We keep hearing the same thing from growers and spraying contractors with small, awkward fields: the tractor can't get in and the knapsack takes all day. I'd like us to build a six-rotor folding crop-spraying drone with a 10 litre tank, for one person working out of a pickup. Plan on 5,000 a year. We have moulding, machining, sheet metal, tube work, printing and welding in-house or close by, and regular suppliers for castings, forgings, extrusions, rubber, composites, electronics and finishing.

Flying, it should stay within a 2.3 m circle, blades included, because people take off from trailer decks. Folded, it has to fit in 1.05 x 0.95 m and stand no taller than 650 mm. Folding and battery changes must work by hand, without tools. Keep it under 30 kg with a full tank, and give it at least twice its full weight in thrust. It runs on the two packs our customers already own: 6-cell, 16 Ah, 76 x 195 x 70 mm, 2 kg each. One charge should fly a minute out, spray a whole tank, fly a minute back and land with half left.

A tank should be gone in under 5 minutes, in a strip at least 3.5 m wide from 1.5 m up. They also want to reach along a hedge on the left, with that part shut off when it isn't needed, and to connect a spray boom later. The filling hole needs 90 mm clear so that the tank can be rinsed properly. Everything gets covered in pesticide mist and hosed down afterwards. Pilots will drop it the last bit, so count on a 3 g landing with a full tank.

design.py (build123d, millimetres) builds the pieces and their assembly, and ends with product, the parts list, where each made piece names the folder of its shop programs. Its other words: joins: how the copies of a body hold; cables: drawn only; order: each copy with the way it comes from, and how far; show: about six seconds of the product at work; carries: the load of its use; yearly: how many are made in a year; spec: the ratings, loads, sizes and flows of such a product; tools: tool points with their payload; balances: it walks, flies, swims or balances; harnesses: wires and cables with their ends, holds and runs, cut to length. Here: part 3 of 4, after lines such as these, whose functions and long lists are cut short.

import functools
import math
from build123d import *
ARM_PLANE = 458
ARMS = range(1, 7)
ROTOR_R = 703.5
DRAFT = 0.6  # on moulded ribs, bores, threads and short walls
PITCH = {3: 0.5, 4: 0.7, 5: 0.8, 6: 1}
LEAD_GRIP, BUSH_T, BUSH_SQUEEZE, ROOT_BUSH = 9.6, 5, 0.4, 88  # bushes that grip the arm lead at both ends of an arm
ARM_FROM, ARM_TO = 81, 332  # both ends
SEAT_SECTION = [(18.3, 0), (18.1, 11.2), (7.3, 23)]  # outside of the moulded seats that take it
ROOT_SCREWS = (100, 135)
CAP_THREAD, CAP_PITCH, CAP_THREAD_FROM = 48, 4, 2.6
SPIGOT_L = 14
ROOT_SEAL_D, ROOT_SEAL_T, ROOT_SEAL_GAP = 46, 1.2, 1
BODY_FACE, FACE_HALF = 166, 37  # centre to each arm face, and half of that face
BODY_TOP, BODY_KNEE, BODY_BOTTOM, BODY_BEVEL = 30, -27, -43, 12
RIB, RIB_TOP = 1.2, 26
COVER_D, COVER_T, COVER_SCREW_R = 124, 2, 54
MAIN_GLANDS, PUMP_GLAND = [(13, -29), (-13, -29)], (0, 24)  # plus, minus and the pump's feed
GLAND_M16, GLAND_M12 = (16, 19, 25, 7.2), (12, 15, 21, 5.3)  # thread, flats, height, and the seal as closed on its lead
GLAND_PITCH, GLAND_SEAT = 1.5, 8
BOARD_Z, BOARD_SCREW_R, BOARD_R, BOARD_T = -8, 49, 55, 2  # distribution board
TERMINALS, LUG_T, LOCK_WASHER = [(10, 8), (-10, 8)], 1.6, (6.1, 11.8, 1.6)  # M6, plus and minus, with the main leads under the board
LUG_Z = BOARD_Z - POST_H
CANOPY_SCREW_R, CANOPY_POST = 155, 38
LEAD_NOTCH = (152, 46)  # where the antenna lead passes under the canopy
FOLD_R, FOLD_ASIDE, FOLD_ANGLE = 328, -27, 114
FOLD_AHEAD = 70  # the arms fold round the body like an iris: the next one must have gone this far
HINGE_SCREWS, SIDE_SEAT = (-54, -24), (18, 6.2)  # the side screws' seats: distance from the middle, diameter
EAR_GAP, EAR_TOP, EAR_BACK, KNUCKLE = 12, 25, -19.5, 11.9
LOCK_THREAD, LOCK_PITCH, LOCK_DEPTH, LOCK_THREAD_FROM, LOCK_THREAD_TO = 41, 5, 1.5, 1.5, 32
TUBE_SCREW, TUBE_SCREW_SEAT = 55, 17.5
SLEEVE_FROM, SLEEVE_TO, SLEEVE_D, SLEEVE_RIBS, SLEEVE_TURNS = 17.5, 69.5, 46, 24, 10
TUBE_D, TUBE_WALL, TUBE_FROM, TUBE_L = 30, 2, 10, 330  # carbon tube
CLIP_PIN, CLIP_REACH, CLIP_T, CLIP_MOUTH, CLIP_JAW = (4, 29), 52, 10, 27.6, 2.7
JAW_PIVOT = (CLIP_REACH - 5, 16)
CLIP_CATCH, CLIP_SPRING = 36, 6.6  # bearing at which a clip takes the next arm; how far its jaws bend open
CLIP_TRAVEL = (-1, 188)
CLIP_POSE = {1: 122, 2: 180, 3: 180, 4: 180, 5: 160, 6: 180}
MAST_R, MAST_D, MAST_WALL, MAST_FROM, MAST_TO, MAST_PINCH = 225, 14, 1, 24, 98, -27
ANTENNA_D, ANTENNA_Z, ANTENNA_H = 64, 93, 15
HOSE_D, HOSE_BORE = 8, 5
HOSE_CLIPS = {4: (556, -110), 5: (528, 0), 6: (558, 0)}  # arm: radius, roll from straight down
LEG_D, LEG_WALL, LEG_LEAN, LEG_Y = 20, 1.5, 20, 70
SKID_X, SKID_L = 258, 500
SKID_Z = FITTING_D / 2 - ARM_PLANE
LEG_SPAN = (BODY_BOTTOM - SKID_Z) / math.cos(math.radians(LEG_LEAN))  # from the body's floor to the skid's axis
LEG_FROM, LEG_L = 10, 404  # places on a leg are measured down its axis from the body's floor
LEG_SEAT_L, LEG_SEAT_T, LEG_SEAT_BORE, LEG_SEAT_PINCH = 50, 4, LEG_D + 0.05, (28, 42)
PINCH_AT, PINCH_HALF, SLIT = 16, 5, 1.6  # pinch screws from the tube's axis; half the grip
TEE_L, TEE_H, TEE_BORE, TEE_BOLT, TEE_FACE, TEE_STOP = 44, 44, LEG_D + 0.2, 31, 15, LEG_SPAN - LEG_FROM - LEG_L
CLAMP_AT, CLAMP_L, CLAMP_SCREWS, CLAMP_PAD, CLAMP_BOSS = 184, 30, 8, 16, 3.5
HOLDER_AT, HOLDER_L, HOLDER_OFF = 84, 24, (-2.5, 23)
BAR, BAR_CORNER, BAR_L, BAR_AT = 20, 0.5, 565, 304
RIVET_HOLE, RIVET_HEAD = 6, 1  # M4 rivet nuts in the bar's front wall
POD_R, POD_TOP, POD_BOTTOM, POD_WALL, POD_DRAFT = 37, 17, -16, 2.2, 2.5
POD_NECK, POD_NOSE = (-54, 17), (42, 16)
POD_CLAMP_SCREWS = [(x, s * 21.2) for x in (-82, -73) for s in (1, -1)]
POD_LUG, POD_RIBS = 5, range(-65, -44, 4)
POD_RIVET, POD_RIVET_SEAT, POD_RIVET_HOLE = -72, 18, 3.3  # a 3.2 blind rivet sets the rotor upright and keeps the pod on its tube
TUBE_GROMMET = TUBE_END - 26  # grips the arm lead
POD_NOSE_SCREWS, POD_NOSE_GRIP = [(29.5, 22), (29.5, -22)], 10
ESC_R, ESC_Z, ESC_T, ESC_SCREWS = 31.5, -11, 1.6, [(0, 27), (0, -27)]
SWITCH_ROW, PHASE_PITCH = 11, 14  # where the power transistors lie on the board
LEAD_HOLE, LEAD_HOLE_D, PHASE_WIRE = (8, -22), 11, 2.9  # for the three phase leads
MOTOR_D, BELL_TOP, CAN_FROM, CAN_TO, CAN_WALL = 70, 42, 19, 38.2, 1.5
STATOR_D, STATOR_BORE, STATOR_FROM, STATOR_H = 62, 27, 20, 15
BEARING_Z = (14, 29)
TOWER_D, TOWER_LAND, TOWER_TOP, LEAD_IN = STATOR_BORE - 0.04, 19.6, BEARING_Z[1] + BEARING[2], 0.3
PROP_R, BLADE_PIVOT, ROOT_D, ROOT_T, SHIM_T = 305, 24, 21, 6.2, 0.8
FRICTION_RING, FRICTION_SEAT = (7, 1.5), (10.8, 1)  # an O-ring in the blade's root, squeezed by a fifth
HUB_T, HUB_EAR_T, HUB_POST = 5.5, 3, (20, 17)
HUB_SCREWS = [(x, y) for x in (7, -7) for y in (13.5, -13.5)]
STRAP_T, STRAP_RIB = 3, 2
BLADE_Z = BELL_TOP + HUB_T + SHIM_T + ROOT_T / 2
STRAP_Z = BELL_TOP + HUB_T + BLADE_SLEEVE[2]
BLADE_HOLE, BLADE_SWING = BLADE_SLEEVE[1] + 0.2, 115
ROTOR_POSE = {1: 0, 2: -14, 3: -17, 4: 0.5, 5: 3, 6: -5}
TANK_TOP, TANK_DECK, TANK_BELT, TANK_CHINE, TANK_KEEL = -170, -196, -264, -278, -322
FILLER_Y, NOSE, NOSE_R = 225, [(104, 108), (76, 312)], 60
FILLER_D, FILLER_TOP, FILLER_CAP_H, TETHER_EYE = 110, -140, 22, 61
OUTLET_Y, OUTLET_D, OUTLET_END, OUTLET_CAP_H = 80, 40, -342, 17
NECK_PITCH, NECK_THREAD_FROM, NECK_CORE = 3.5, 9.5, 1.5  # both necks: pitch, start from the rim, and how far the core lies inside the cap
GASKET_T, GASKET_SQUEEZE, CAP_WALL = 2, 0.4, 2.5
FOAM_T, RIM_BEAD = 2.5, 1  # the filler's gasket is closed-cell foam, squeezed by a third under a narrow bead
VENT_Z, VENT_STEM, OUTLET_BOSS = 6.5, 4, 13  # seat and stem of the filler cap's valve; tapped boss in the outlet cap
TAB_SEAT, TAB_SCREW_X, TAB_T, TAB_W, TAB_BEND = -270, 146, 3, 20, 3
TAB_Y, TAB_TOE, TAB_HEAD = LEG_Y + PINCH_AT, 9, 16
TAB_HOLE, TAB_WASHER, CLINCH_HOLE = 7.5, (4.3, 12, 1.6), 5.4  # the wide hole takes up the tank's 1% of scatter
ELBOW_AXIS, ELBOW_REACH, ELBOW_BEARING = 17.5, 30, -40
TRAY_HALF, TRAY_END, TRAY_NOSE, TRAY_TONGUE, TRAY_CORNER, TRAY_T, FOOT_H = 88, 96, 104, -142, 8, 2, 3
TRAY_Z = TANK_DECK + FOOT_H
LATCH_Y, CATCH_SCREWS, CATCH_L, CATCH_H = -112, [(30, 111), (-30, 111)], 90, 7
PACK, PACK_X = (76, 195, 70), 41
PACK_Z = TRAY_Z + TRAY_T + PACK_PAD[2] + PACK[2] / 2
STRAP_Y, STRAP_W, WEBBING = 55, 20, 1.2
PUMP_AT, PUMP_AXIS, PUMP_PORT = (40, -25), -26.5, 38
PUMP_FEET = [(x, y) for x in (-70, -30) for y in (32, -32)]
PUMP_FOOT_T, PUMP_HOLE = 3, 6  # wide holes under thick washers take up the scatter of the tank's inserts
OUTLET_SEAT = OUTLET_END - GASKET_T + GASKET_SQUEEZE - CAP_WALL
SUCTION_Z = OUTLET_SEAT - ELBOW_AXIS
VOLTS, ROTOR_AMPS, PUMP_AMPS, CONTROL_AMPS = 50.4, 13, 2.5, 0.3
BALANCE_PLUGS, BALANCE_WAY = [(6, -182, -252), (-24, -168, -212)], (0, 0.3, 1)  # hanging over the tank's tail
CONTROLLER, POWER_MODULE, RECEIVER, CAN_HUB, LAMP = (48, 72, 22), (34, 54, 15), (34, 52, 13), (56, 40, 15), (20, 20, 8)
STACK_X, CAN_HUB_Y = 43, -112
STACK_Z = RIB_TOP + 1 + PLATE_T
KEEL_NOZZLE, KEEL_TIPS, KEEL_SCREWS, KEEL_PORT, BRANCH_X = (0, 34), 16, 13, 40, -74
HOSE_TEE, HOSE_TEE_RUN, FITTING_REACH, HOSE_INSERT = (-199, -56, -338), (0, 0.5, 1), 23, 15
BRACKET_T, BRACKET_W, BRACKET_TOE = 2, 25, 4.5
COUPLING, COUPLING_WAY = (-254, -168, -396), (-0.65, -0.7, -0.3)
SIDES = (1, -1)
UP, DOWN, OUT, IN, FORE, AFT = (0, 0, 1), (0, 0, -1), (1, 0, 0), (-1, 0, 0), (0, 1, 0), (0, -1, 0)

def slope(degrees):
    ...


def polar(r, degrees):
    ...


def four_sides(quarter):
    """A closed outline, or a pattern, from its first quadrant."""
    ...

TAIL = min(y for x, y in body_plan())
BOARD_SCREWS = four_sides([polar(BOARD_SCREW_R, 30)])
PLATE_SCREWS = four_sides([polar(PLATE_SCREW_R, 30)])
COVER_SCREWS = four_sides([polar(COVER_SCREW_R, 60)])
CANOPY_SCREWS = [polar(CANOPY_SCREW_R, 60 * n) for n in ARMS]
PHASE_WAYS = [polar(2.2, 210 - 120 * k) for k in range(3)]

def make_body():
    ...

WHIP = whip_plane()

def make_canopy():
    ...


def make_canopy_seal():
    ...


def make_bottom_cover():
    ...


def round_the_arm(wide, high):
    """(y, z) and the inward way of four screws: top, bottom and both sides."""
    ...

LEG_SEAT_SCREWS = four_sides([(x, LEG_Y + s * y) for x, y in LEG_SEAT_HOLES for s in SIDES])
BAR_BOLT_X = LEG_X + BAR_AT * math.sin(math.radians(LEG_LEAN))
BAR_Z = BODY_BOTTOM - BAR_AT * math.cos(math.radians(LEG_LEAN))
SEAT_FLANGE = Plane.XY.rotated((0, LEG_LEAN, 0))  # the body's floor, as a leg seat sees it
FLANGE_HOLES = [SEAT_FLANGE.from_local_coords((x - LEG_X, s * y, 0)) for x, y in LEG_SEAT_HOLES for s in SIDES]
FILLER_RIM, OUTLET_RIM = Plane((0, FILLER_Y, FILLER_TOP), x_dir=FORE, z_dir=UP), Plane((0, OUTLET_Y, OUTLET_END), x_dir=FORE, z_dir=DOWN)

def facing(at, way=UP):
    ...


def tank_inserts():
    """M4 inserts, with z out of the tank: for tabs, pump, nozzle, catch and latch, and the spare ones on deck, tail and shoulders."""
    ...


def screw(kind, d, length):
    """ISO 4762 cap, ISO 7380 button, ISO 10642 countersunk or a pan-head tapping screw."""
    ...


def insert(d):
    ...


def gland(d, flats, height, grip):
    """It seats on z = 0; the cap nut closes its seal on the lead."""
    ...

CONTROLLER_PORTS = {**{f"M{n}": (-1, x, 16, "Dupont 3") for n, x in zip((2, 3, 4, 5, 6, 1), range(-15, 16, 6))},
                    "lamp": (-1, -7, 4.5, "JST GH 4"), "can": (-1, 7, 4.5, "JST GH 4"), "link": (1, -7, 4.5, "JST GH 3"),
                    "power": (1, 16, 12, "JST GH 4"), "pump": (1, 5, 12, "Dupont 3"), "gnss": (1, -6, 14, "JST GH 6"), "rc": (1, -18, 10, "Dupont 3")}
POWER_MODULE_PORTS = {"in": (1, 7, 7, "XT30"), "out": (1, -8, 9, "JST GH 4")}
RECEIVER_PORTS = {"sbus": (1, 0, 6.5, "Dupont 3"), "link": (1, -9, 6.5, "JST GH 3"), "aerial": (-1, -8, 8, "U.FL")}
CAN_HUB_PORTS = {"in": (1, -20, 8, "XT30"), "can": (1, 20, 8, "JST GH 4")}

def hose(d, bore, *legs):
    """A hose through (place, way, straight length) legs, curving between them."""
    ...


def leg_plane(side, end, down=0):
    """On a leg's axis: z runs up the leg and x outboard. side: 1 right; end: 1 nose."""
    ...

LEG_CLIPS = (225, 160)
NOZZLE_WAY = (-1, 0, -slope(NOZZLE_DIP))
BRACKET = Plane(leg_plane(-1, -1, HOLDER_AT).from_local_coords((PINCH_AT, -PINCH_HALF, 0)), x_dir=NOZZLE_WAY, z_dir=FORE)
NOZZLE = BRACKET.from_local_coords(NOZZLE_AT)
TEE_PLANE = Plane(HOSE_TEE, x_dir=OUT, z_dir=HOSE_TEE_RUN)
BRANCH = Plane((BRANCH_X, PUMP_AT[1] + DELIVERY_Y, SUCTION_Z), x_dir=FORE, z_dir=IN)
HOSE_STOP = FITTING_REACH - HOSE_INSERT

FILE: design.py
def make_keel_hose():
    last = Vector(KEEL_NOZZLE[0] - KEEL_PORT - 2, KEEL_NOZZLE[1], SUCTION_Z)
    start = BRANCH.from_local_coords((HOSE_STOP, 0, 0))
    return hose(HOSE_D, HOSE_BORE, (start, FORE, (last - start).Y - (last - start).X), (last, OUT, HOSE_INSERT + 2))


def make_side_hose():
    return hose(HOSE_D, HOSE_BORE, (BRANCH.offset(HOSE_STOP).origin, IN, HOSE_INSERT + 2),
                (TEE_PLANE.from_local_coords((FITTING_REACH + 2, 0, 0)), IN, HOSE_INSERT + 2))


def make_nozzle_hose():
    """It swings in over the tank's shoulder, so that no bend is tighter than three diameters."""
    leg = leg_plane(-1, -1, LEG_CLIPS[0] + 5)
    beside = leg.origin + (0, LEG_D / 2 + 4 + HOSE_D / 2, 0)
    last = Vector(NOZZLE) - Vector(NOZZLE_WAY).normalized() * (HOSE_INSERT + 2)
    return hose(HOSE_D, HOSE_BORE, (TEE_PLANE.offset(HOSE_STOP).origin, HOSE_TEE_RUN, HOSE_INSERT + 2),
                (beside, leg.z_dir, LEG_CLIPS[0] - LEG_CLIPS[1] + 10),
                ((-131, -43.5, -155), (0.78, 0.18, 0.73), 0), ((-128, -31, -117.5), (-0.67, 0.45, 0.81), 0), (last, NOZZLE_WAY, HOSE_INSERT + 2))


def make_boom_hose():
    last = Vector(COUPLING) - Vector(COUPLING_WAY).normalized() * (HOSE_INSERT + 2)
    return hose(HOSE_D, HOSE_BORE, (TEE_PLANE.offset(-HOSE_STOP).origin, -TEE_PLANE.z_dir, HOSE_INSERT + 2), (last, COUPLING_WAY, HOSE_INSERT + 2))


# Places of the copies, from the centre of the arm plane
def arm(n):
    return Rot(0, 0, 60 * n)


def hinge(n):
    return arm(n) * Pos(FOLD_R, 0, 0)


def pod(n):
    return arm(n) * Pos(ROTOR_R, 0, 0)


def rotor(n):
    return pod(n) * Rot(0, 0, ROTOR_POSE[n])


def on_arms(frame, *places):
    return [frame(n) * place for n in ARMS for place in places or [Pos()]]


def on_legs(*places):
    return [leg_plane(*leg).location * place for leg in LEGS for place in places or [Pos()]]


def along_arm(x):
    return Plane.YZ.offset(x).location


def on_leg(side, end, down):
    """A collar on a leg: its lugs (x) point to the nose or tail, its y inboard."""
    leg = leg_plane(side, end, down)
    return Plane(leg.origin, x_dir=(0, end, 0), z_dir=leg.x_dir.cross(Vector(0, end, 0))).location


LEGS = [(1, 1), (-1, 1), (1, -1), (-1, -1)]
TANK_CLAMPS = [on_leg(side, end, CLAMP_AT) for side, end in LEGS]
HOLDER = leg_plane(-1, -1, HOLDER_AT).location
MAST_CLAMP = along_arm(MAST_R)
BLADES = [Rot(0, 0, turn) * Pos(BLADE_PIVOT, 0, BLADE_Z) for turn in (0, 180)]
WHIP_WALL = 3
POD_LENS_AT, THERMAL_PAD = along_arm(POD_NOSE[0] - 2.8), Pos(0, SWITCH_ROW - 1, POD_BOTTOM + POD_WALL)
TANK_TABS = [Pos(side * TAB_SCREW_X, end * TAB_Y, TAB_SEAT) * Rot(0, 0, 90 - 90 * side) for side, end in LEGS]
PUMP_SEATS = [facing((PUMP_AT[0] + x, PUMP_AT[1] + y, TANK_KEEL - PUMP_FOOT_T), DOWN) for x, y in PUMP_FEET]

PLACES = {
    "Body": [Pos()],
    "Body insert": [Pos(x, y, CANOPY_POST) for x, y in CANOPY_SCREWS] + [Pos(x, y, RIB_TOP + 1)
        for x, y in PLATE_SCREWS] + [facing((x, y, BODY_BOTTOM), DOWN) for x, y in LEG_SEAT_SCREWS],
    "Canopy": [Pos()],
    "Canopy seal": [Pos(0, 0, BODY_TOP)],
    "Canopy screw": [Pos(x, y, CANOPY_POST + 2.5) for x, y in CANOPY_SCREWS],
    "Bottom cover": [Pos(0, 0, BODY_BOTTOM)],
    "Cover screw": [facing((x, y, BODY_BOTTOM - COVER_T), DOWN) for x, y in COVER_SCREWS],
    "Main gland": [facing((x, y, BODY_BOTTOM - GLAND_SEAT), DOWN) for x, y in MAIN_GLANDS],
    "Pump gland": [facing((*PUMP_GLAND, BODY_BOTTOM - GLAND_SEAT), DOWN)],
    "Distribution board": [Pos(0, 0, BOARD_Z)],
    "Board screw": [Pos(x, y, BOARD_Z + BOARD_T) for x, y in BOARD_SCREWS],
    "Terminal washer": [facing((x, y, LUG_Z - LUG_T), DOWN) for x, y in TERMINALS],
    "Terminal screw": [facing((x, y, LUG_Z - LUG_T - LOCK_WASHER[2]), DOWN) for x, y in TERMINALS],
    "Terminal post": [facing((x, y, BOARD_Z), DOWN) for x, y in TERMINALS],
    "Controller plate": [Pos(0, 0, RIB_TOP + 1)],
    "Plate screw": [Pos(x, y, STACK_Z) for x, y in PLATE_SCREWS],
    "Flight controller": [Pos(0, 0, STACK_Z)],
    "Power module": [Pos(STACK_X, 0, STACK_Z)],
    "Receiver": [Pos(-STACK_X, 0, STACK_Z)],
    "CAN hub": [Pos(0, CAN_HUB_Y, RIB_TOP)],
    "Tail lens": [Plane.XZ.offset(-TAIL - 2.9).location],
    "Status lamp": [Plane((0, TAIL + 4.4, BODY_TOP - LAMP[1] / 2 - 1), x_dir=IN, z_dir=FORE).location],
    "Radio whip": [WHIP.location],
    "Whip nut": [WHIP.location * facing((0, 0, -WHIP_WALL), DOWN)],
    "Inner arm": on_arms(arm, Pos(ARM_FROM, 0, 0)),
    "Root bush": on_arms(arm, along_arm(ROOT_BUSH)),
    "Root cap": on_arms(arm, along_arm(BODY_FACE + 1)),

    "Root seal": on_arms(arm, along_arm(BODY_FACE + SPIGOT_L - (ROOT_SEAL_T - ROOT_SEAL_GAP) / 2)),
    "Root screw": on_arms(arm, *(facing((x, 0, s * SEAT_SECTION[-1][1]), (0, 0, s)) for x in ROOT_SCREWS for s in SIDES)),
    "Hinge root": on_arms(hinge),
    "Hinge screw": on_arms(hinge, *(facing((x, *at), -Vector(way)) for x in HINGE_SCREWS
                                    for at, way in round_the_arm(SIDE_SEAT[0], SEAT_SECTION[-1][1]))),
    "Pivot bolt": on_arms(hinge, Pos(0, FOLD_ASIDE, EAR_TOP + 1)),
    "Pivot washer": on_arms(hinge, *(facing((0, FOLD_ASIDE, s * EAR_TOP), (0, 0, s)) for s in SIDES)),
    "Pivot nut": on_arms(hinge, facing((0, FOLD_ASIDE, -EAR_TOP - 1), DOWN)),
    "Stowage clip": [hinge(n) * Pos(CLIP_PIN) * Rot(0, 0, CLIP_POSE[n]) * Rot(90, 0, 0) for n in ARMS],
    "Clip washer": on_arms(hinge, *(facing((*CLIP_PIN, s * EAR_GAP), (0, 0, s)) for s in SIDES)),
    "Clip bolt": on_arms(hinge, Pos(*CLIP_PIN, EAR_TOP)),
    "Clip nut": on_arms(hinge, facing((*CLIP_PIN, -EAR_TOP), DOWN)),
    "Hinge socket": on_arms(hinge),
    "Tube screw": on_arms(hinge, *(facing((TUBE_SCREW, 0, s * TUBE_SCREW_SEAT), (0, 0, s)) for s in SIDES)),
    "Lock sleeve": on_arms(hinge, along_arm(SLEEVE_FROM)),
    "Outer arm": on_arms(hinge, Pos(TUBE_FROM, 0, 0)),
    "Tube nut": on_arms(hinge, Pos(TUBE_SCREW, 0, 0)),
    "Tube grommet": on_arms(pod, along_arm(TUBE_GROMMET - 4)),
    "Arm hose clip": [arm(n) * along_arm(r) * Rot(0, 0, roll - 90) for n, (r, roll) in HOSE_CLIPS.items()],
    "Mast clamp": [MAST_CLAMP],
    "Mast": [Pos(MAST_R, 0, MAST_TO)],
    "Satellite antenna": [Pos(MAST_R, 0, ANTENNA_Z)],
    "Pod base": on_arms(pod),
    "Pod cover": on_arms(pod),
    "Pod lens": on_arms(pod, POD_LENS_AT),
    "Pod rivet": on_arms(pod, Pos(POD_RIVET, 0, POD_RIVET_SEAT)),
    "Pod clamp screw": on_arms(pod, *(Pos(x, y, POD_LUG) for x, y in POD_CLAMP_SCREWS)),
    "Pod nose screw": on_arms(pod, *(facing((x, y, -POD_NOSE_GRIP), DOWN) for x, y in POD_NOSE_SCREWS)),
    "Speed controller": on_arms(pod, Pos(0, 0, ESC_Z)),
    "Controller screw": on_arms(pod, *(Pos(x, y, ESC_Z + ESC_T) for x, y in ESC_SCREWS)),
    "Thermal pad": on_arms(pod, THERMAL_PAD),
    "Potting": on_arms(pod),
    "Phase seal": on_arms(pod, Pos(*LEAD_HOLE, POD_TOP)),
    "Stator": on_arms(pod, Pos(0, 0, STATOR_FROM)),
    "Bearing outer ring": on_arms(pod, *(Pos(0, 0, z) for z in BEARING_Z)),
    "Bearing inner ring": on_arms(pod, *(Pos(0, 0, z) for z in BEARING_Z)),
    "Magnet ring": on_arms(rotor),
    "Bell": on_arms(rotor),
    "Motor shaft": on_arms(rotor),
    "Shaft circlip": on_arms(rotor, Pos(0, 0, BEARING_Z[0] - 1.05)),
    "Hub": on_arms(rotor, Pos(0, 0, BELL_TOP)),
    "Hub screw": on_arms(rotor, *(Pos(x, y, BELL_TOP + HUB_EAR_T) for x, y in HUB_SCREWS)),
    "Hub strap": on_arms(rotor, Pos(0, 0, STRAP_Z)),
    "Blade washer": on_arms(rotor, *(blade_at * Pos(0, 0, z - BLADE_Z) for z in (BELL_TOP + HUB_T, STRAP_Z - SHIM_T) for blade_at in BLADES)),
    "Blade sleeve": on_arms(rotor, *(blade_at * Pos(0, 0, BELL_TOP + HUB_T - BLADE_Z) for blade_at in BLADES)),
    "Friction ring": on_arms(rotor, *(blade_at * Pos(0, 0, (ROOT_T / 2 - FRICTION_SEAT[1] + STRAP_Z - SHIM_T - BLADE_Z) / 2) for blade_at in BLADES)),
    "Blade bolt": on_arms(rotor, *(blade_at * Pos(0, 0, STRAP_Z + STRAP_T + STRAP_RIB - BLADE_Z) for blade_at in BLADES)),
    "Propeller blade CCW": [rotor(n) * blade_at for n in (1, 3, 5) for blade_at in BLADES],
    "Propeller blade CW": [rotor(n) * blade_at for n in (2, 4, 6) for blade_at in BLADES],
    "Leg seat": on_legs(),
    "Seat screw": on_legs(*(facing(at - SEAT_FLANGE.z_dir * LEG_SEAT_T, -SEAT_FLANGE.z_dir) for at in FLANGE_HOLES)),
    "Front leg": on_legs(Pos(0, 0, -LEG_FROM))[:2],
    "Rear leg": on_legs(Pos(0, 0, -LEG_FROM))[2:],
    "Skid tee": on_legs(Pos(0, 0, -LEG_SPAN)),
    "Tee bolt": on_legs(*(facing((TEE_FACE, 0, z - LEG_SPAN), OUT) for z in (0, TEE_BOLT))),
    "Tee nut": on_legs(*(facing((-TEE_FACE, 0, z - LEG_SPAN), IN) for z in (0, TEE_BOLT))),
    "Skid": [Plane((s * SKID_X, SKID_L / 2, SKID_Z), x_dir=leg_plane(s, 1).x_dir, z_dir=FORE).location for s in SIDES],
    "Skid plug": [facing((side * SKID_X, end * SKID_L / 2, SKID_Z), (0, end, 0)) for side, end in LEGS],
    "Crossbar": [Pos(0, -LEG_Y - LEG_D / 2 - RIVET_HEAD - BAR / 2, BAR_Z)],
    "Bar bolt": [facing((s * BAR_BOLT_X, -LEG_Y + LEG_D / 2, BAR_Z), FORE) for s in SIDES],
    "Bar nut": [facing((s * BAR_BOLT_X, -LEG_Y - LEG_D / 2 - RIVET_HEAD, BAR_Z), FORE) for s in SIDES],
    "Plug holder": [HOLDER],
    "Tank clamp": TANK_CLAMPS,
    "Tank clamp screw": [clamp * facing((PINCH_AT, -PINCH_HALF - CLAMP_BOSS, s * CLAMP_SCREWS), AFT) for clamp in TANK_CLAMPS for s in SIDES],
    "Tank clamp nut": [clamp * facing((PINCH_AT, CLAMP_PAD + TAB_T, s * CLAMP_SCREWS), FORE) for clamp in TANK_CLAMPS for s in SIDES],
    "Tank tab": TANK_TABS,
    "Tab washer": [tab * facing((0, 0, -TAB_T), DOWN) for tab in TANK_TABS],
    "Tab screw": [tab * facing((0, 0, -TAB_T - TAB_WASHER[2]), DOWN) for tab in TANK_TABS],
    "Tank": [Pos()],
    "Tank insert": tank_inserts(),
    "Filler cap": [FILLER_RIM.offset(GASKET_T - GASKET_SQUEEZE).location],
    "Vent valve": [FILLER_RIM.offset(GASKET_T - GASKET_SQUEEZE + VENT_Z).location],
    "Filler gasket": [Pos(0, FILLER_Y, FILLER_TOP + GASKET_T - GASKET_SQUEEZE - FOAM_T)],
    "Filler neck": [FILLER_RIM.location],
    "Outlet neck": [OUTLET_RIM.location],
    "Outlet cap": [OUTLET_RIM.offset(GASKET_T - GASKET_SQUEEZE).location],
    "Outlet gasket": [Pos(0, OUTLET_Y, OUTLET_SEAT + CAP_WALL)],
    "Strainer": [Pos(0, OUTLET_Y, OUTLET_SEAT + CAP_WALL + OUTLET_BOSS)],
    "Outlet elbow": [Plane((0, OUTLET_Y, OUTLET_SEAT), x_dir=polar(1, ELBOW_BEARING), z_dir=DOWN).location],
    "Pump": [Pos(*PUMP_AT, TANK_KEEL)],
    "Pump rotor": [Pos(*PUMP_AT, TANK_KEEL)],
    "Pump washer": PUMP_SEATS,
    "Pump screw": [seat * Pos(0, 0, TAB_WASHER[2]) for seat in PUMP_SEATS],
    **{name: [Pos()] for name in ("Suction hose", "Delivery hose", "Keel hose", "Side hose", "Nozzle hose", "Boom hose")},
    "Hose tee": [TEE_PLANE.location, BRANCH.location],
    "Keel nozzle": [Pos(*KEEL_NOZZLE, TANK_KEEL)],
    "Keel nozzle cap": [Plane((KEEL_NOZZLE[0] + s * KEEL_TIPS, KEEL_NOZZLE[1], SUCTION_Z), x_dir=FORE, z_dir=DOWN).location for s in SIDES],
    "Keel screw": [facing((KEEL_NOZZLE[0], KEEL_NOZZLE[1] + s * KEEL_SCREWS, TANK_KEEL - 3), DOWN) for s in SIDES],
    "Leg hose clip": [Plane(leg_plane(-1, -1, down).origin, x_dir=FORE, z_dir=leg_plane(-1, -1).z_dir).location for down in LEG_CLIPS],
    "Nozzle bracket": [BRACKET.location],
    "Nozzle nut": [facing(NOZZLE, -BRACKET.x_dir)],
    "Nozzle body": [facing(NOZZLE, NOZZLE_WAY)],
    "Nozzle cap": [facing(NOZZLE, NOZZLE_WAY)],
    "Boom coupling": [Plane(COUPLING, x_dir=Vector(COUPLING_WAY).cross(Vector(1, -0.5, 0)), z_dir=COUPLING_WAY).location],
    "Battery tray": [Pos(0, 0, TRAY_Z)],
    "Tray foot": [Pos(x, y, TRAY_Z) for x, y in four_sides([(70, 27), (70, 86)])],
    "Tray catch": [Pos(0, 0, TANK_DECK)],
    "Catch screw": [Pos(x, y, TANK_DECK + CATCH_H) for x, y in CATCH_SCREWS],
    "Latch spacer": [Pos(0, LATCH_Y, TANK_DECK)],
    "Latch screw": [Pos(0, LATCH_Y, TRAY_Z + TRAY_T)],
    "Tray mat": [Pos(s * PACK_X, 0, TRAY_Z + TRAY_T) for s in SIDES],
    "Battery": [Pos(s * PACK_X, 0, PACK_Z) for s in SIDES],
    "Balance plug": [Plane(at, x_dir=OUT, z_dir=BALANCE_WAY).location for at in BALANCE_PLUGS],
    "Battery strap": [Pos(0, s * STRAP_Y, TRAY_Z) for s in SIDES],
}
# A pinch screw and its nut face each other across a slit: leg seats, plug holder, mast clamp, tank clamps
PINCHES = [(leg * facing((PINCH_AT + 1, 0, -z), AFT), PINCH_HALF + (LEG_SEAT_L - z) * slope(DRAFT)) for leg in on_legs() for z in LEG_SEAT_PINCH]
PINCHES += [(HOLDER * facing((PINCH_AT, 0, 0), AFT), PINCH_HALF), (MAST_CLAMP * facing((0, MAST_PINCH, 0), IN), PINCH_HALF)]
PINCHES += [(clamp * facing((PINCH_AT, 0, 0), AFT), PINCH_HALF) for clamp in TANK_CLAMPS]
PLACES["Pinch screw"] = [pinch * Pos(0, 0, half) for pinch, half in PINCHES]
PLACES["Pinch screw"][8] *= Pos(0, 0, BRACKET_T)  # the nozzle bracket lies under its head
PLACES["Pinch nut"] = [pinch * facing((0, 0, -half), DOWN) for pinch, half in PINCHES]
STANDING = Pos(0, 0, ARM_PLANE)


def copies(name, piece):
    return [STANDING * place * piece for place in PLACES[name]]


def every(name):
    return [f"{name}-{k + 1}" for k in range(len(PLACES[name]))]


def share(name, n, among=6):
    """The copies of a piece that belong to arm (or leg) n."""
    each = len(PLACES[name]) // among
    return every(name)[(n - 1) * each:n * each]


def blades_of(n):
    return share("Propeller blade CCW" if n % 2 else "Propeller blade CW", (n + 1) // 2, 3)


def point(x, y, z, frame=Pos()):
    """A point of that frame, in the product's."""
    return [round(v, 3) for v in (STANDING * frame * Pos(x, y, z)).position]


def way(direction, frame=Pos()):
    return [round(v, 6) for v in (frame * Pos(Vector(direction).normalized())).position - frame.position]


def put(names, direction=UP, travel=60, frame=Pos()):
    return {"put": [names] if isinstance(names, str) else names, "from": way(direction, frame), "travel": travel}


def screwed_on(name, pitch, travel, frame):
    """A ring or cap that comes along the frame's z axis and is turned home on its moulded thread."""
    axis, engaged = way(UP, frame), 4 * pitch
    return {"put": [name], "lead": pitch, "at": point(0, 0, 0, frame), "path": [[length * v for v in axis] for length in (engaged, travel - engaged)]}


def driven(names, travel=20):
    """Steps that bring fasteners in, each along its own axis."""
    steps = {}
    for name in names:
        piece, _, number = name.rpartition("-")
        steps.setdefault(tuple(way(UP, PLACES[piece][int(number) - 1])), []).append(name)
    return [put(some, axis, travel) for axis, some in steps.items()]


def group(name, *steps):
    return {"group": name, "steps": list(steps)}


def arm_steps(n):
    """An arm is built on the bench, with its pod, and pushed into the body.

    Motor, speed controller and arm lead are one unit, which is changed whole. Its leads are soldered to the loose board, with the motor
    standing beside it; then the board is screwed down and potted. The arm lead is drawn through the open tubes, and both bushes are
    slid along it into their seats before it gets its plugs.
    """
    (low_outer, high_outer), (low_inner, high_inner) = share("Bearing outer ring", n), share("Bearing inner ring", n)
    frame = arm(n)
    rotor_group = group(f"bell {n}", put(f"Bell-{n}"), put(f"Motor shaft-{n}"), put(f"Magnet ring-{n}", DOWN))
    # The shaft is pressed through the upper bearing, whose inner ring stands on a tube in the empty lower seat. The lower bearing follows,
    # under a punch that bears on both of its rings, while the nest backs the pod base and the shaft's head.
    motor = group(f"motor {n}", put(f"Pod base-{n}"), put([high_outer, high_inner]), put(f"Stator-{n}"), put(f"Phase seal-{n}", DOWN),
                  rotor_group, put(f"@bell {n}"), put([low_outer, low_inner], DOWN), put(f"Shaft circlip-{n}", DOWN))
    cover = group(f"controller {n}", put(f"Pod cover-{n}"), put(f"Thermal pad-{n}"), put(f"Speed controller-{n}"),
                  *driven(share("Controller screw", n)), put(f"Pod lens-{n}"), {"put": [f"Potting-{n}"], "in_place": "poured"})
    outer = group(f"outer arm {n}", put(f"Outer arm-{n}"), put(f"Tube nut-{n}", IN, 60, frame),
                  put(f"Hinge socket-{n}", IN, 70, frame), *driven(share("Tube screw", n)))
    clips = [put(f"Arm hose clip-{k + 1}", OUT, 160, frame) for k, on in enumerate(HOSE_CLIPS) if on == n]
    mast = [put("Mast clamp-1", IN, 170), *driven(["Pinch screw-10", "Pinch nut-10"])] if n == 6 else []
    whole = group(f"arm {n}", put(f"Hinge root-{n}"), put(f"Inner arm-{n}", IN, 90, frame), *driven(share("Hinge screw", n)),
                  *mast, outer, put(f"@outer arm {n}", (1, -0.3, 0), 70, frame), *driven(share("Pivot washer", n)),
                  *driven([f"Pivot bolt-{n}", f"Pivot nut-{n}"], 70),
                  screwed_on(f"Lock sleeve-{n}", LOCK_PITCH, 340, PLACES["Lock sleeve"][n - 1]), *clips, put(f"Stowage clip-{n}", FORE, 30, frame),
                  put(share("Clip washer", n), (1, 1, 0), 30, frame), *driven([f"Clip bolt-{n}", f"Clip nut-{n}"], 65),
                  motor, cover, put(f"Tube grommet-{n}", OUT, 40, frame), put(f"@controller {n}", DOWN), put(f"@motor {n}"),
                  *driven([f"Pod rivet-{n}"]), *driven(share("Pod clamp screw", n) + share("Pod nose screw", n), 30),
                  put(f"Root bush-{n}", IN, 20, frame))
    cap = group(f"root cap {n}", put(f"Root cap-{n}"), put(f"Root seal-{n}", IN, 30, frame))
    return [cap, screwed_on(f"@root cap {n}", CAP_PITCH, 30, PLACES["Root cap"][n - 1]), whole, put(f"@arm {n}", OUT, 120, frame),
            *driven(share("Root screw", n), 35)]


def propeller_steps(n):
    washers = share("Blade washer", n)
    return [put(f"Hub-{n}"), *driven(share("Hub screw", n)), put(share("Blade sleeve", n)), put(washers[:2]), put(blades_of(n)),
            put(share("Friction ring", n)), put(washers[2:]), put(f"Hub strap-{n}"), *driven(share("Blade bolt", n))]


LEG_TUBES = every("Front leg") + every("Rear leg")


def gear_steps():
    steps = [put(every("Leg seat"), DOWN), *driven(every("Seat screw"))]
    for k, (tube, leg) in enumerate(zip(LEG_TUBES, on_legs()), 1):
        steps += [put(tube, DOWN, 60, leg), *([put("Plug holder-1", DOWN, 360, leg)] if k == 4 else []), put(f"Tank clamp-{k}", DOWN, 260, leg)]
    steps += [*driven(every("Pinch screw")[:8]), put("Nozzle bracket-1", FORE, 20), *driven(["Pinch screw-9"], 70), *driven(every("Pinch nut")[:9]),
              *driven(every("Pinch nut")[10:]), *driven(every("Pinch screw")[10:])]  # the tank clamps are set once, in a gauge
    for k in (1, 2):
        skid = group(f"skid {k}", put(f"Skid-{k}"), put(f"Skid tee-{k}", FORE, 210), put(f"Skid tee-{k + 2}", AFT, 210),
                     *driven([f"Skid plug-{k}", f"Skid plug-{k + 2}"]))
        steps += [skid, put(f"@skid {k}", DOWN, 50, on_legs()[k - 1])]
    return steps + driven(every("Tee bolt"), 45) + driven(every("Tee nut"))


def tank_steps():
    outlet = group("outlet", put("Outlet cap-1"), put("Outlet gasket-1"), put("Strainer-1"), put("Outlet elbow-1", DOWN))
    pump = group("pump", put(["Pump-1", "Pump rotor-1"]))
    filler = group("filler", put("Filler cap-1"), put("Vent valve-1", DOWN), put("Filler gasket-1", DOWN))
    tabs = [group(f"tab {k}", put(f"Tank tab-{k}"), *driven(share("Tank clamp nut", k, 4), 5)) for k in range(1, 5)]
    sprayer = group("keel nozzle", put(["Keel nozzle-1", *every("Keel nozzle cap")]))
    tank = group("tank", put("Tank-1"), *driven(every("Tank insert")), put("Filler neck-1"), put("Outlet neck-1", DOWN), *tabs,
                 *(put(f"@tab {k}", (1, 0, -0.4), 60, place) for k, place in enumerate(TANK_TABS, 1)), *driven(every("Tab washer")),
                 *driven(every("Tab screw")), outlet, screwed_on("@outlet", NECK_PITCH, 60, OUTLET_RIM.location), pump, put("@pump", DOWN),
                 sprayer, put("@keel nozzle", DOWN), *driven(every("Pump washer")),
                 *driven(every("Pump screw") + every("Keel screw")), put("Tray catch-1"),
                 *driven(every("Catch screw")), filler, screwed_on("@filler", NECK_PITCH, 40, FILLER_RIM.location))
    nozzle = group("nozzle", put(["Nozzle body-1", "Nozzle cap-1"]))
    hoses = [{"put": [f"{name} hose-1"], "in_place": "threaded"} for name in ("Suction", "Delivery", "Keel", "Side", "Nozzle", "Boom")]
    bar = group("bar", put("Crossbar-1"), *driven(every("Bar nut")))
    return [tank, put("@tank", DOWN, 350), *driven(every("Tank clamp screw"), 35), bar, put("@bar", AFT, 120), *driven(every("Bar bolt"), 40),
            *hoses[:2], put("Hose tee-2", IN, 30), *hoses[2:4], put("Hose tee-1", (-0.3, 1, 0), 30), put(every("Leg hose clip"), FORE, 30), nozzle,
            put("@nozzle", NOZZLE_WAY, 25), *driven(["Nozzle nut-1"]), *hoses[4:], put("Boom coupling-1", COUPLING_WAY, 25)]


def battery_steps():
    tray = group("packs", put("Battery tray-1"), put([*every("Tray foot"), "Latch spacer-1"], DOWN), put(every("Tray mat")), put(every("Battery")),
                 {"put": every("Battery strap"), "in_place": "threaded"})
    # The balance plugs and the packs' leads come with the packs
    return [tray, put("@packs", AFT, 300), put("Latch screw-1", UP, 14), put(every("Balance plug"), AFT)]


def order():
    """Every screw that has no locknut or spring washer and goes into metal gets medium threadlocker; the tray's thumb screw has a nylon patch."""
    board = group("board", put("Distribution board-1"), put(every("Terminal post"), DOWN))
    # The main lead and the pump's feed are connected through the open hatch; then the cover slides up them, and its glands are tightened.
    hatch = group("hatch", put("Bottom cover-1"), *driven([*every("Main gland"), "Pump gland-1"]))
    return [put("Body-1"), *driven(every("Body insert")), hatch, board, put("@board"),
            *driven(every("Board screw") + every("Terminal washer"), 50), *driven(every("Terminal screw"), 50), put("@hatch", DOWN),
            *driven(every("Cover screw")),
            put("Radio whip-1", UP, 20, WHIP.location), *driven(["Whip nut-1"], 8), *gear_steps(),
            *(step for n in ARMS for step in arm_steps(n)), *tank_steps(),
            put("Mast-1"), put("Satellite antenna-1"), put("Tail lens-1"), put("Status lamp-1"), put("Controller plate-1"),
            *driven(every("Plate screw")),
            put("Flight controller-1"), put(["Power module-1", "Receiver-1", "CAN hub-1"]), put("Canopy seal-1"),
            put("Canopy-1"), *driven(every("Canopy screw")),
            *battery_steps(), *(step for n in ARMS for step in propeller_steps(n))]


def joins():
    pairs = {
        # The tank's inserts are heat-set like the body's, not moulded in. Each bears about 450 N of pull and gets 60 at 3 g
        # The inserts have knurls and the skid plugs ribs, and the hoses are held by push-in collets and the pump's barb
        "press": [*((name, f"{host}-1") for host in ("Body", "Tank") for name in every(f"{host} insert")),
                  *zip(every("Skid plug"), every("Skid") * 2),
                  *((name, f"Tank tab-{k}") for k in range(1, 5) for name in share("Tank clamp nut", k, 4)), ("Latch spacer-1", "Battery tray-1"),
                  ("Suction hose-1", "Outlet elbow-1"), ("Suction hose-1", "Pump-1"), ("Delivery hose-1", "Pump-1"),
                  ("Keel hose-1", "Keel nozzle-1"), ("Nozzle hose-1", "Nozzle body-1"), ("Boom hose-1", "Boom coupling-1"),
                  *((f"{name} hose-1", "Hose tee-1") for name in ("Side", "Nozzle", "Boom")),
                  *((f"{name} hose-1", "Hose tee-2") for name in ("Delivery", "Keel", "Side"))],
        # Controls and lamp sit on foam tape that peels off; seal, feet and pads are self-adhesive
        "glue": [*((f"{name}-1", "Controller plate-1") for name in ("Flight controller", "Power module", "Receiver")),
                 *((f"{name}-1", "Body-1") for name in ("CAN hub", "Tail lens", "Canopy seal")),
                 ("Status lamp-1", "Tail lens-1"), ("Mast-1", "Mast clamp-1"), ("Satellite antenna-1", "Mast-1"),
                 *((name, "Battery tray-1") for name in every("Tray foot") + every("Tray mat"))],
        "clamp": [*zip(every("Leg seat"), LEG_TUBES), *zip(every("Tank clamp"), LEG_TUBES), ("Plug holder-1", "Rear leg-2"),
                  ("Mast clamp-1", "Inner arm-6"),
                  *((name, "Rear leg-2") for name in every("Leg hose clip")), *zip(every("Arm hose clip"), (f"Outer arm-{n}" for n in HOSE_CLIPS))],
        "stake": [(name, "Crossbar-1") for name in every("Bar nut")],
        "snap": [("Vent valve-1", "Filler cap-1")],
        "weld": [("Filler neck-1", "Tank-1"), ("Outlet neck-1", "Tank-1")],
        "solder": [(name, "Distribution board-1") for name in every("Terminal post")],
        # The straps close with hook and loop
        "tie": [(strap, held) for strap in every("Battery strap") for held in ("Battery tray-1", *every("Battery"))],
    }
    for n in ARMS:
        pressed = ("Root bush", "Inner arm"), ("Tube grommet", "Outer arm"), ("Phase seal", "Pod base"), ("Motor shaft", "Bell")
        pairs["press"] += [(f"{a}-{n}", f"{b}-{n}") for a, b in pressed]
        pairs["stake"].append((f"Pod rivet-{n}", f"Outer arm-{n}"))
        pairs["press"] += [(name, f"Pod base-{n}") for name in share("Bearing outer ring", n)]
        # The shaft is ground to a light push fit in the inner rings
        pairs["press"] += [(name, f"Motor shaft-{n}") for name in share("Bearing inner ring", n)]
        # The thermal pad only clings
        pairs["glue"] += [(f"{a}-{n}", f"{b}-{n}") for a, b in (("Stator", "Pod base"), ("Magnet ring", "Bell"), ("Tube nut", "Outer arm"))]
        pairs["glue"] += [(f"{name}-{n}", f"Pod cover-{n}") for name in ("Pod lens", "Thermal pad", "Potting")]
    return [[a, b, how] for how, some in pairs.items() for a, b in some]


def mechanism():
    """Bodies, joints, stops and drives."""
    bodies = {"frame": ["Body-1"], "pump rotor": ["Pump rotor-1"], "filler cap": ["Filler cap-1", "Vent valve-1", "Filler gasket-1"]}
    joints = [{"name": "pump", "type": "hinge", "on": "frame", "moves": "pump rotor", "at": point(PUMP_AT[0] - 60, PUMP_AT[1], TANK_KEEL + PUMP_AXIS),
               "axis": OUT},
              {"name": "filler", "type": "screw", "on": "frame", "moves": "filler cap", "at": point(0, FILLER_Y, FILLER_TOP),
               "axis": UP, "pitch": NECK_PITCH, "range": [0, 360 * 4], "comes_out": True}]
    drives = [{"joint": "pump", "by": ["Pump-1", "Pump rotor-1"], "rated": 0.2, "peak": 0.4, "speed": 3500 * 6}]
    stops, limbs = [], []
    for k, at in enumerate(BALANCE_PLUGS, 1):  # they dangle on their leads
        bodies[f"balance plug {k}"] = [f"Balance plug-{k}"]
        joints.append({"name": f"dangle {k}", "type": "ball", "on": "frame", "moves": f"balance plug {k}", "at": point(*at),
                       "axis": way(BALANCE_WAY), "slack": True})
    for n in ARMS:
        fixed = ("Hinge socket", "Outer arm", "Tube nut", "Tube screw", "Tube grommet", "Pod base", "Pod cover", "Pod lens",
                 "Pod clamp screw", "Pod nose screw", "Pod rivet", "Speed controller", "Controller screw", "Thermal pad", "Potting", "Phase seal",
                 "Stator", "Bearing outer ring")
        turning = ("Bell", "Magnet ring", "Motor shaft", "Shaft circlip", "Bearing inner ring", "Hub", "Hub screw",
                   "Hub strap", "Blade washer", "Blade sleeve", "Friction ring", "Blade bolt")
        bodies[f"arm {n}"] = [name for piece in fixed for name in share(piece, n)] + [name
            for name, on in zip(every("Arm hose clip"), HOSE_CLIPS) if on == n]
        bodies[f"rotor {n}"] = [name for piece in turning for name in share(piece, n)]
        bodies |= {f"sleeve {n}": [f"Lock sleeve-{n}"], f"clip {n}": [f"Stowage clip-{n}"], f"cap {n}": [f"Root cap-{n}"]}
        joints += [
            # The pivot bolt's friction holds the arm on its way, the sleeve when it is straight, and the next arm's clip when it is folded.
            {"name": f"fold {n}", "type": "hinge", "on": "frame", "moves": f"arm {n}", "at": point(0, FOLD_ASIDE, 0, hinge(n)),
             "axis": DOWN, "range": [0, FOLD_ANGLE],
             "after": {**unlocked(n), **unlocked(next_arm(n)), **clip_open(next_arm(n)), f"fold {next_arm(n)}": FOLD_AHEAD},
             "holds_by": [f"Hinge root-{n}", f"Hinge socket-{n}"]},
            # The sleeve leaves its thread after three turns and slides the rest of the way along the tube
            {"name": f"lock {n}", "type": "screw", "on": f"arm {n}", "moves": f"sleeve {n}", "at": point(SLEEVE_FROM, 0, 0, hinge(n)),
             "axis": way(OUT, arm(n)), "pitch": LOCK_PITCH, "range": [0, 360 * SLEEVE_TURNS], "comes_out": True},
            {"name": f"cap {n}", "type": "screw", "on": "frame", "moves": f"cap {n}", "at": point(BODY_FACE, 0, 0, arm(n)),
             "axis": way(OUT, arm(n)), "pitch": CAP_PITCH, "range": [0, 360 * 3], "comes_out": True},
            {"name": f"clip {n}", "type": "hinge", "on": "frame", "moves": f"clip {n}", "at": point(*CLIP_PIN, 0, hinge(n)),
             "axis": UP, "range": [end - CLIP_POSE[n] for end in CLIP_TRAVEL],
             "holds_by": [share("Clip washer", n)[0], f"Stowage clip-{n}"]},
            {"name": f"rotor {n}", "type": "hinge", "on": f"arm {n}", "moves": f"rotor {n}", "at": point(0, 0, TOWER_TOP, pod(n)),
             "axis": UP if n % 2 else DOWN}]
        for letter, name, friction, blade_at in zip("ab", blades_of(n), share("Friction ring", n), BLADES):
            bodies[f"blade {n}{letter}"] = [name]
            joints.append({"name": f"blade {n}{letter}", "type": "hinge", "on": f"rotor {n}", "moves": f"blade {n}{letter}",
                           "at": point(0, 0, 0, rotor(n) * blade_at), "axis": UP,
                           "range": [-BLADE_SWING, BLADE_SWING], "holds_by": [friction, name]})
        clip, (root_x, root_y) = PLACES["Stowage clip"][n - 1], JAW_PIVOT
        limbs += [{"name": f"jaw {n}{letter}", "of": f"Stowage clip-{n}",
                   "box": [[root_x, 17 * s - 5, -CLIP_T], [CLIP_REACH + 22, 17 * s + 5, CLIP_T]],
                   "at": point(root_x, root_y * s, 0, clip), "axis": way((0, 0, s), clip), "range": [0, CLIP_SPRING]}
                  for letter, s in zip("ab", SIDES)]
        stops.append({"joint": f"fold {n}", "at": 0, "between": [f"Hinge socket-{n}", f"Hinge root-{n}"]})
        drives.append({"joint": f"rotor {n}", "by": [f"Stator-{n}", f"Magnet ring-{n}"], "rated": 1.2, "peak": 3,
                       "speed": 6300 * 6})  # 180 rpm/V: 0.053 N m an ampere
    return {"bodies": bodies, "joints": joints, "limbs": limbs, "stops": stops, "drives": drives}


def tether():
    """The cord that keeps the filler cap."""
    eye, knob = point(0, FILLER_Y + TETHER_EYE, TANK_TOP + 1), point(4, 0, 9, PLACES["Filler cap"][0])
    return {"d": 2, "finish": "black cord",
            "through": [["frame", eye, way((0, 0.3, 1))], ["frame", point(0, FILLER_Y + 80, FILLER_TOP + 10), UP],
                        ["filler cap", knob, way((0, -1, -0.6))]]}


def next_arm(n):
    """The arm whose clip takes arm n when it is folded."""
    return (n - 2) % 6 + 1


def unlocked(n, turns=0):
    """The sleeve is off its thread, the hub stands across the arm, and both blades lie back along it."""
    hand = 1 if n % 2 else -1
    return {f"lock {n}": 360 * SLEEVE_TURNS, f"rotor {n}": 360 * turns + 90 - hand * ROTOR_POSE[n], f"blade {n}a": 90 * hand,
            f"blade {n}b": -90 * hand}


def clip_open(n):
    return {f"clip {n}": CLIP_CATCH - CLIP_POSE[n], f"jaw {n}a": CLIP_SPRING, f"jaw {n}b": CLIP_SPRING}


def show():
    turns = 3
    run = {f"rotor {n}": 360 * turns for n in ARMS} | {"pump": 360 * turns}
    unlock = {}
    for n in ARMS:
        unlock |= unlocked(n, turns) | clip_open(n)
    return [{"move": run, "seconds": 3, "steady": True}, {"move": unlock, "seconds": 1.2},
            {"move": {f"fold {n}": FOLD_ANGLE for n in ARMS}, "seconds": 1.8}]


# Electrics
# 44.4 V (50.4 full), 81 A in a hover with a full tank, 40 A with an empty one, and 120 A for seconds in a climb: two 6S packs in series,
# through two AS150 pairs (90 A, 150 A for seconds) and 6 AWG leads to the distribution board. The tip of an AS150's plus contact
# charges the capacitors through a resistor, so that it doesn't spark.
#   Six speed controllers, 13 A each behind slow 40 A fuses, which pass the 50 A that one rotor takes for seconds: XT60 and 12 AWG in the
#   arm leads. Each feeds its motor through three phase leads, finds the rotor's angle from the currents, and makes its own 12 V and 3.3 V.
#   The throttle pulses come from M1 to M6, on the outer pins of the servo plugs; the middle pin, 5 V, is empty.
#   Pump with its own driver, 2.5 A behind a 5 A fuse: XT30, 18 AWG and a sealed plug on a leg; its pulse comes from the flight controller.
#   A tank is sprayed out on the first third of a charge, above the 44 V that the pump needs.
#   Power module and CAN hub, 0.3 A each behind 2 A fuses: XT30 and 20 AWG.
# 5 V, 1 A from the power module: flight controller, and from that the receiver, the satellite antenna and the status lamp.
# The receiver passes the sticks on by SBUS. Its serial link, at 3.3 V, takes routes and settings up, and pack voltage and warnings down.
# Nothing may cut the whole supply in flight, so the packs have no protection board and the main lead no fuse: the flight controller
# lands at 42 V, and the charger watches each cell through the balance plugs.
# There are no brakes, encoders or stop button: the pilot disarms by radio and pulls the plug in the holder.
MAIN_AMPS = len(ARMS) * ROTOR_AMPS + PUMP_AMPS + 2 * CONTROL_AMPS
PORTS = {"Flight controller": (CONTROLLER, CONTROLLER_PORTS), "Power module": (POWER_MODULE, POWER_MODULE_PORTS),
         "Receiver": (RECEIVER, RECEIVER_PORTS), "CAN hub": (CAN_HUB, CAN_HUB_PORTS)}


def port(unit, name):
    (size, ports), place = PORTS[unit], PLACES[unit][0]
    end, x, z, plug = ports[name]
    return {"on": f"{unit}-1", "by": plug, "at": point(x, end * size[1] / 2, z, place), "out": (0, end, 0),
            "row": UP if plug == "Dupont 3" else OUT, "keyed": f"marked {name}"}


def socket(ref, board="Distribution board-1", **more):
    return {"board": board, "ref": ref, **more}


def own_lead(on, at, out, **more):
    return {"on": on, "by": "lead", "at": at, "out": out, **more}


def through(*places, frame=Pos()):
    return [point(*place, frame) for place in places]


def pin_to_pin(a, b, size, *wires):
    """Wires (net, colour, amperes) between like pins of two ends."""
    return [[net, f"{a}.{pin}", f"{b}.{pin}", f"{size} {colour}", amps] for pin, (net, colour, amps) in enumerate(wires, 1)]


def lead(name, a, b, length, places, size, *wires, cover="twisted"):
    """A harness of one run, under the canopy."""
    return {"name": name, "after": "Receiver-1", "ends": {"a": a, "b": b}, "runs": [{"via": ["a", length, *through(*places), "b"], "cover": cover}],
            "wires": pin_to_pin("a", "b", size, *wires)}


def arm_lead(n):
    controller, port_x = f"Speed controller-{n}", CONTROLLER_PORTS[f"M{n}"][1]
    step = 30 if port_x < 0 else -30
    round_the_well = through(*((*polar(64, 60 * n + step * k), 11 + n % 3 * 5) for k in range((270 - 60 * n) // step % 12)), (port_x, -68, 32))
    signal, tie = [106, *round_the_well[-2:]], {}
    if round_the_well[:-2]:  # the longer signal leads are taped to a post of the body
        tie = {"post": {"by": "tape", "on": "Body-1", "at": round_the_well[-3], "along": way(polar(1, 270 + step)), "after": f"@arm {n}"}}
        signal = [39 + 36 * len(round_the_well[:-3]), *round_the_well[:-3], "post", *signal]
    # The slack that the fold takes up lies in a spiral in the carbon tube and in waves in the inner arm.
    slack = through(*((615 - 26 * k, *polar(7.5, 90 * k)) for k in range(9)), (FOLD_R + TUBE_SCREW, 0, 0), (355, -7, 0),
                    *((300 - 56 * k, 0, 11 * (-1)**k) for k in range(4)), frame=arm(n))
    return {"name": f"Arm lead {n}", "after": controller,
            "ends": {"plus": socket("J1", controller), "minus": socket("J2", controller), "throttle": socket("J3", controller),
                     "plug": socket(f"J{n}", after=f"@arm {n}", keyed="faces its own arm", fitted_in_place=True),
                     "signal": {**port("Flight controller", f"M{n}"), "fitted_in_place": True}},
            "holds": {"pod": {"by": f"Tube grommet-{n}", "at": point(TUBE_GROMMET, 0, 0, pod(n)), "along": way(IN, arm(n))},
                      "root": {"by": f"Root bush-{n}", "at": point(ROOT_BUSH + BUSH_T / 2, 0, 0, arm(n)), "along": way(IN, arm(n))}, **tie},
            "runs": [["plus", 46, "pod"], ["minus", 46, "pod"], {"via": ["throttle", 50, "pod"], "cover": "bonded"},
                     {"via": ["pod", 594, *slack, "root"], "cover": "braid"}, ["root", 28, "plug"],
                     {"via": ["root", *signal, "signal"], "cover": "twisted"}],
            "wires": [[f"ARM{n}>VBAT", "plug.2", "plus.1", "AWG12 red silicone", ROTOR_AMPS],
                      ["GND", "plug.1", "minus.1", "AWG12 black silicone", ROTOR_AMPS],
                      ["GND", "signal.1", "throttle.1", "AWG26 black", 0.01], ["PWM", "signal.3", "throttle.3", "AWG26 white", 0.01]]}

def phase_lead(n, k):
    """One of a stator's own three leads, threaded through the pod and soldered to the speed controller."""
    phase, start = "ABC"[k], Vector(LEAD_HOLE) + (*PHASE_WAYS[k], STATOR_FROM - 2)
    return {"name": f"Phase lead {n}{phase}", "after": f"Stator-{n}",
            "ends": {"pad": socket(f"J{k + 4}", f"Speed controller-{n}", after=f"Speed controller-{n}"),
                     "coil": own_lead(f"Stator-{n}", point(*start, pod(n)), DOWN)},
            "runs": [["pad", (60, 53, 55)[k], "coil"]], "wires": pin_to_pin("pad", "coil", "AWG16 silicone", (phase, "black", 17))}


def as150(at, out, row, **more):
    return {"by": "AS150", "at": at, "out": out, "row": row, **more}


def gland_hold(name, place, size):
    return {"by": name, "at": point(*place, BODY_BOTTOM - GLAND_SEAT - size[2] + 4), "along": DOWN, "after": "@hatch"}


def supply_leads():
    """The main lead puts the packs in series. Its left plug sits in the holder; the right one hangs behind its pack."""
    up_the_leg, tail, middle = way(leg_plane(-1, -1).z_dir), 1.5 - PACK[1] / 2, PACK_Z
    pairs = {"right": (point(100, -115, -117), way((-0.1, 0.4, 1)), way((1, 0.25, 0))),
             "left": (point(*HOLDER_OFF, 0, HOLDER), up_the_leg, way(OUT, HOLDER))}
    lugs = {pole: {"on": name, "by": "ring M6", "at": point(*at, LUG_Z), "out": way(Vector(to) - Vector(at)), "row": DOWN, "fitted_in_place": True}
            for pole, name, at, to in zip(("plus", "minus"), every("Terminal post"), TERMINALS, MAIN_GLANDS)}
    glands = {f"{side} gland": gland_hold(name, at, GLAND_M16) for side, name, at in zip(pairs, every("Main gland"), MAIN_GLANDS)}
    forks = {f"{side} fork": {"at": point(s * 42, -58, -100), "along": way((s, -0.5, 0))} for side, s in zip(pairs, SIDES)}
    harnesses = [{
        "name": "Main lead", "after": "@board",
        "ends": lugs | {"right": as150(*pairs["right"], mates="Pack lead 1.plug"),
                        "left": as150(*pairs["left"], mates="Pack lead 2.plug", on="Plug holder-1", after="Plug holder-1")},
        "holds": glands | forks,
        "runs": [["plus", 69, "right gland", 60, "right fork"], ["minus", 69, "left gland", 60, "left fork"], ["right fork", 90, "left fork"],
                 ["right fork", 104, *through((88, -84, -66)), "right"],
                 {"via": ["left fork", 118, *through((-100, -88, -72)), "left"], "cover": "braid"}],
        "wires": [[net, a, b, f"AWG6 {colour} silicone", MAIN_AMPS]
                  for net, a, b, colour in (("VBAT", "right.2", "plus.1", "red"), ("MID", "left.2", "right.1", "black"),
                                            ("GND", "left.1", "minus.1", "black"))]}]
    packs = [("right", ("MID", "VBAT"), (43, middle - 20), [125, (62, -134, -186), (98, -138, -170)], (22, middle - 20),
              [140, (16, -150, -188), (9, -172, -215)]),
             ("left", ("GND", "MID"), (-40, middle + 20), [245, (-30, -132, -150), (-45, -142, -186), (-110, -130, -184), (-150, -105, -178)],
              (-20, middle + 8), [105, (-16, -140, -178)])]
    for k, (side, (minus, plus), (x, z), loop, (cells_x, cells_z), hang) in enumerate(packs, 1):
        at, out, row = pairs[side]
        harnesses += [
            {"name": f"Pack lead {k}",
             "ends": {"pack": own_lead(f"Battery-{k}", point(x, tail, z), AFT), "plug": as150(at, way(-Vector(out)), row, mates=f"Main lead.{side}")},
             "runs": [["pack", loop[0], *through(*loop[1:]), "plug"]],
             "wires": pin_to_pin("pack", "plug", "AWG6 silicone", (minus, "black", MAIN_AMPS), (plus, "red", MAIN_AMPS))},
            {"name": f"Balance lead {k}", "ends": {"pack": own_lead(f"Battery-{k}", point(cells_x, tail, cells_z), AFT),
                                                   "plug": own_lead(f"Balance plug-{k}", point(*BALANCE_PLUGS[k - 1]),
                                                       way(BALANCE_WAY), row=OUT, pitch=2.5)},
             "runs": [["pack", hang[0], *through(*hang[1:]), "plug"]],
             "wires": pin_to_pin("pack", "plug", "AWG22 silicone",
                                 *((f"CELL{k}{tap}", colour, 0.1) for tap, colour in enumerate(["black", *5 * ["white"], "red"])))}]
    return harnesses


def pump_leads():
    """The body's feed and the pump's own lead meet in a sealed plug on the left front leg, so that the tank comes out with the hatch shut."""
    leg = leg_plane(-1, 1)

    def beside(down, clear):
        return point(*(leg.offset(-down).origin - (0, LEG_D / 2 + clear, 0)))

    def tie(down):
        return {"tie": "Front leg-2", "at": beside(down, 3.5), "along": way(leg.z_dir), "after": "@tank"}

    def plug(side, mates):  # 250 V, 7.5 A
        return {"by": "Deutsch DTM 4", "at": beside(120, 8), "out": way(leg.z_dir * side), "row": way(leg.x_dir), "mates": mates}

    power = ("GND", "black", PUMP_AMPS), ("PUMP+", "red", PUMP_AMPS)
    feed = {"name": "Pump feed", "after": "@board",
            "ends": {"board": socket("J9", fitted_in_place=True), "plug": plug(1, "Pump lead.plug"),
                     "signal": {**port("Flight controller", "pump"), "fitted_in_place": True}},
            "holds": {"gland": gland_hold("Pump gland-1", PUMP_GLAND, GLAND_M12), "high": tie(72)},
            "runs": [["board", 42, "gland"],
                     {"via": ["gland", 175, *through((-30, 26, -92), (-100, 45, -82)), "high", 27, "plug"], "cover": "shrink"},
                     {"via": ["signal", 150, *through((5, 68, 34), (8, 68, 0), (8, 48, -25)), "gland"], "cover": "twisted"}],
            "wires": [*pin_to_pin("board", "plug", "AWG18 silicone", *power),
                      ["GND", "signal.1", "plug.3", "AWG22 black", 0.01], ["PUMP PULSE", "signal.3", "plug.4", "AWG22 yellow", 0.01]]}
    own = {"name": "Pump lead", "after": "@tank",
           "ends": {"pump": own_lead("Pump-1", point(-98, 14, PUMP_AXIS, PLACES["Pump"][0]), IN), "plug": plug(-1, "Pump feed.plug")},
           "holds": {"low": tie(260)},
           "runs": [{"via": ["pump", 200, *through((-130, 15, -345), (-190, 50, -325)), "low", 123, "plug"], "cover": "braid"}],
           "wires": [*pin_to_pin("plug", "pump", "AWG18 silicone", *power),
                     ["GND", "plug.3", "pump.3", "AWG22 black", 0.01], ["PUMP PULSE", "plug.4", "pump.4", "AWG22 yellow", 0.01]]}
    return [feed, own]


def control_leads():
    def controller(name):
        return port("Flight controller", name)

    def five_volts(amps, *signals):
        return ("+5V", "red", amps), *((net, colour, 0.02) for net, colour in zip(signals, ("white", "yellow", "green", "blue"))), ("GND",
            "black", amps)

    def fused(net):
        return ("GND", "black", CONTROL_AMPS), (net, "red", CONTROL_AMPS)

    notch = {"by": "glue", "on": "Body-1", "at": point(*LEAD_NOTCH, BODY_TOP - 2.8), "along": way((-3, -5, 0))}  # silicone shuts the notch
    antenna, lamp = own_lead("Satellite antenna-1", point(MAST_R - 18, 8, ANTENNA_Z), DOWN), own_lead("Status lamp-1",
        point(0, 4, LAMP[2], PLACES["Status lamp"][0]), FORE)
    whip = own_lead("Radio whip-1", point(0, 0, -9, WHIP.location), way(-WHIP.z_dir))
    return [
        lead("Power module feed", socket("J7"), port("Power module", "in"), 90, [(8, 54, 32), (40, 60, 37)], "AWG20 silicone", *fused("MODULE+")),
        lead("Hub feed", socket("J8"), port("CAN hub", "in"), 55, [(-6, -54, 24)], "AWG20 silicone", *fused("HUB+")),
        lead("Controller supply", port("Power module", "out"), controller("power"), 50, [(27, 52, 44)], "AWG26",
             *five_volts(1, "VOLTAGE", "CURRENT")),
        lead("CAN lead", controller("can"), port("CAN hub", "can"), 55, [], "AWG28", *five_volts(0.1, "CAN H", "CAN L")),
        lead("Receiver lead", controller("rc"), port("Receiver", "sbus"), 55, [(-32, 64, 39)], "AWG26", ("GND", "black", 0.2),
             ("+5V", "red", 0.2), ("SBUS", "white", 0.01), cover="bonded"),
        lead("Telemetry lead", controller("link"), port("Receiver", "link"), 100, [(-12, 63, 35), (-30, 72, 36), (-49, 60, 36)], "AWG28",
             ("LINK TX>RADIO RX", "yellow", 0.01), ("LINK RX>RADIO TX", "green", 0.01), ("GND", "black", 0.1)),
        lead("Lamp lead", lamp, controller("lamp"), 130, [(-8, -139, 36), (-8, -112, 46), (-7, -80, 40)], "AWG28",
             *five_volts(0.1, "LAMP CLOCK", "LAMP DATA")),
        {"name": "Antenna lead", "after": "Receiver-1", "ends": {"a": antenna, "b": controller("gnss")}, "holds": {"notch": notch},
         "runs": [{"via": ["a", 135, *through((200, 30, 55), (178, 62, 30)), "notch", 190, *through((105, 28, 35), (65, 58, 48), (10, 66, 52)), "b"],
                   "cover": "sleeve"}],
         "wires": pin_to_pin("a", "b", "AWG28", *five_volts(0.1, "TX", "RX", "SCL", "SDA"))},
        {"name": "Aerial lead", "after": "Receiver-1", "ends": {"a": whip, "b": {**port("Receiver", "aerial"), "row": UP, "exit": IN}},
         "runs": [["a", 125, *through((-108, -70, 10), (-90, -48, 33)), "b"]],
         "cables": [{"kind": "coax", "d": 1.13, "from": "a", "to": "b", "amps": 0.05}]}]


def harnesses():
    return [*(arm_lead(n) for n in ARMS), *(phase_lead(n, k) for n in ARMS for k in range(3)), *supply_leads(), *pump_leads(), *control_leads()]


def made(folder, material, finish="black plastic", **more):
    return {"folder": folder, "material": material, "finish": finish, **more}


def bought(what, material, finish, grams, **more):
    return {"bought": what, "material": material, "finish": finish, "grams": grams, **more}


def fastener(standard):
    return {"bought": standard, "finish": "stainless steel"}


def thread(male, d, pitch, start, end):
    return {"male": male, "d": d, "pitch": pitch, "from": list(start), "to": list(end)}


def tapped(d, at, depth, into=DOWN):
    return thread(False, d, PITCH[d], at, Vector(at) + Vector(into) * depth)


NYLON = "PA6-GF30"
ANODISED = "black paint"
MOTOR = "frameless outrunner motor 6215, 24 slots, 28 magnets, 180 KV, 50 V, 1.2 N m"
PUMP = "diaphragm pump with brushless motor and driver, 44 to 61 V, 5 L/min, 3.5 bar, bypass valve at 4 bar, 150 W, IP67"
THICK_WASHER = "thick washer DIN 7349, 4.3 x 12 x 1.6"
SPRAY_NOZZLE = "narrow fan spray nozzle 40-015 with drip stop and shut-off, M16 x 1 bulkhead, 8 mm push-in"
TWIN_NOZZLE = "twin spray nozzle with drip stop and two flat fan tips 110-03, 8 mm push-in"

if __name__ == "__main__":
    assembly = Compound(children=[
        *copies("Body", make_body()),  # Body
        *copies("Body insert", insert(3)),  # Body insert
        *copies("Canopy", make_canopy()),  # Canopy
        *copies("Canopy seal", make_canopy_seal()),  # Canopy seal
        *copies("Canopy screw", screw("ISO7380", 3, 8)),  # Canopy screw
        *copies("Bottom cover", make_bottom_cover()),  # Bottom cover
        *copies("Cover screw", screw("TAPPING", 2.9, 9.5)),  # Cover screw
        *copies("Main gland", gland(*GLAND_M16)),  # Main gland
        *copies("Pump gland", gland(*GLAND_M12)),  # Pump gland
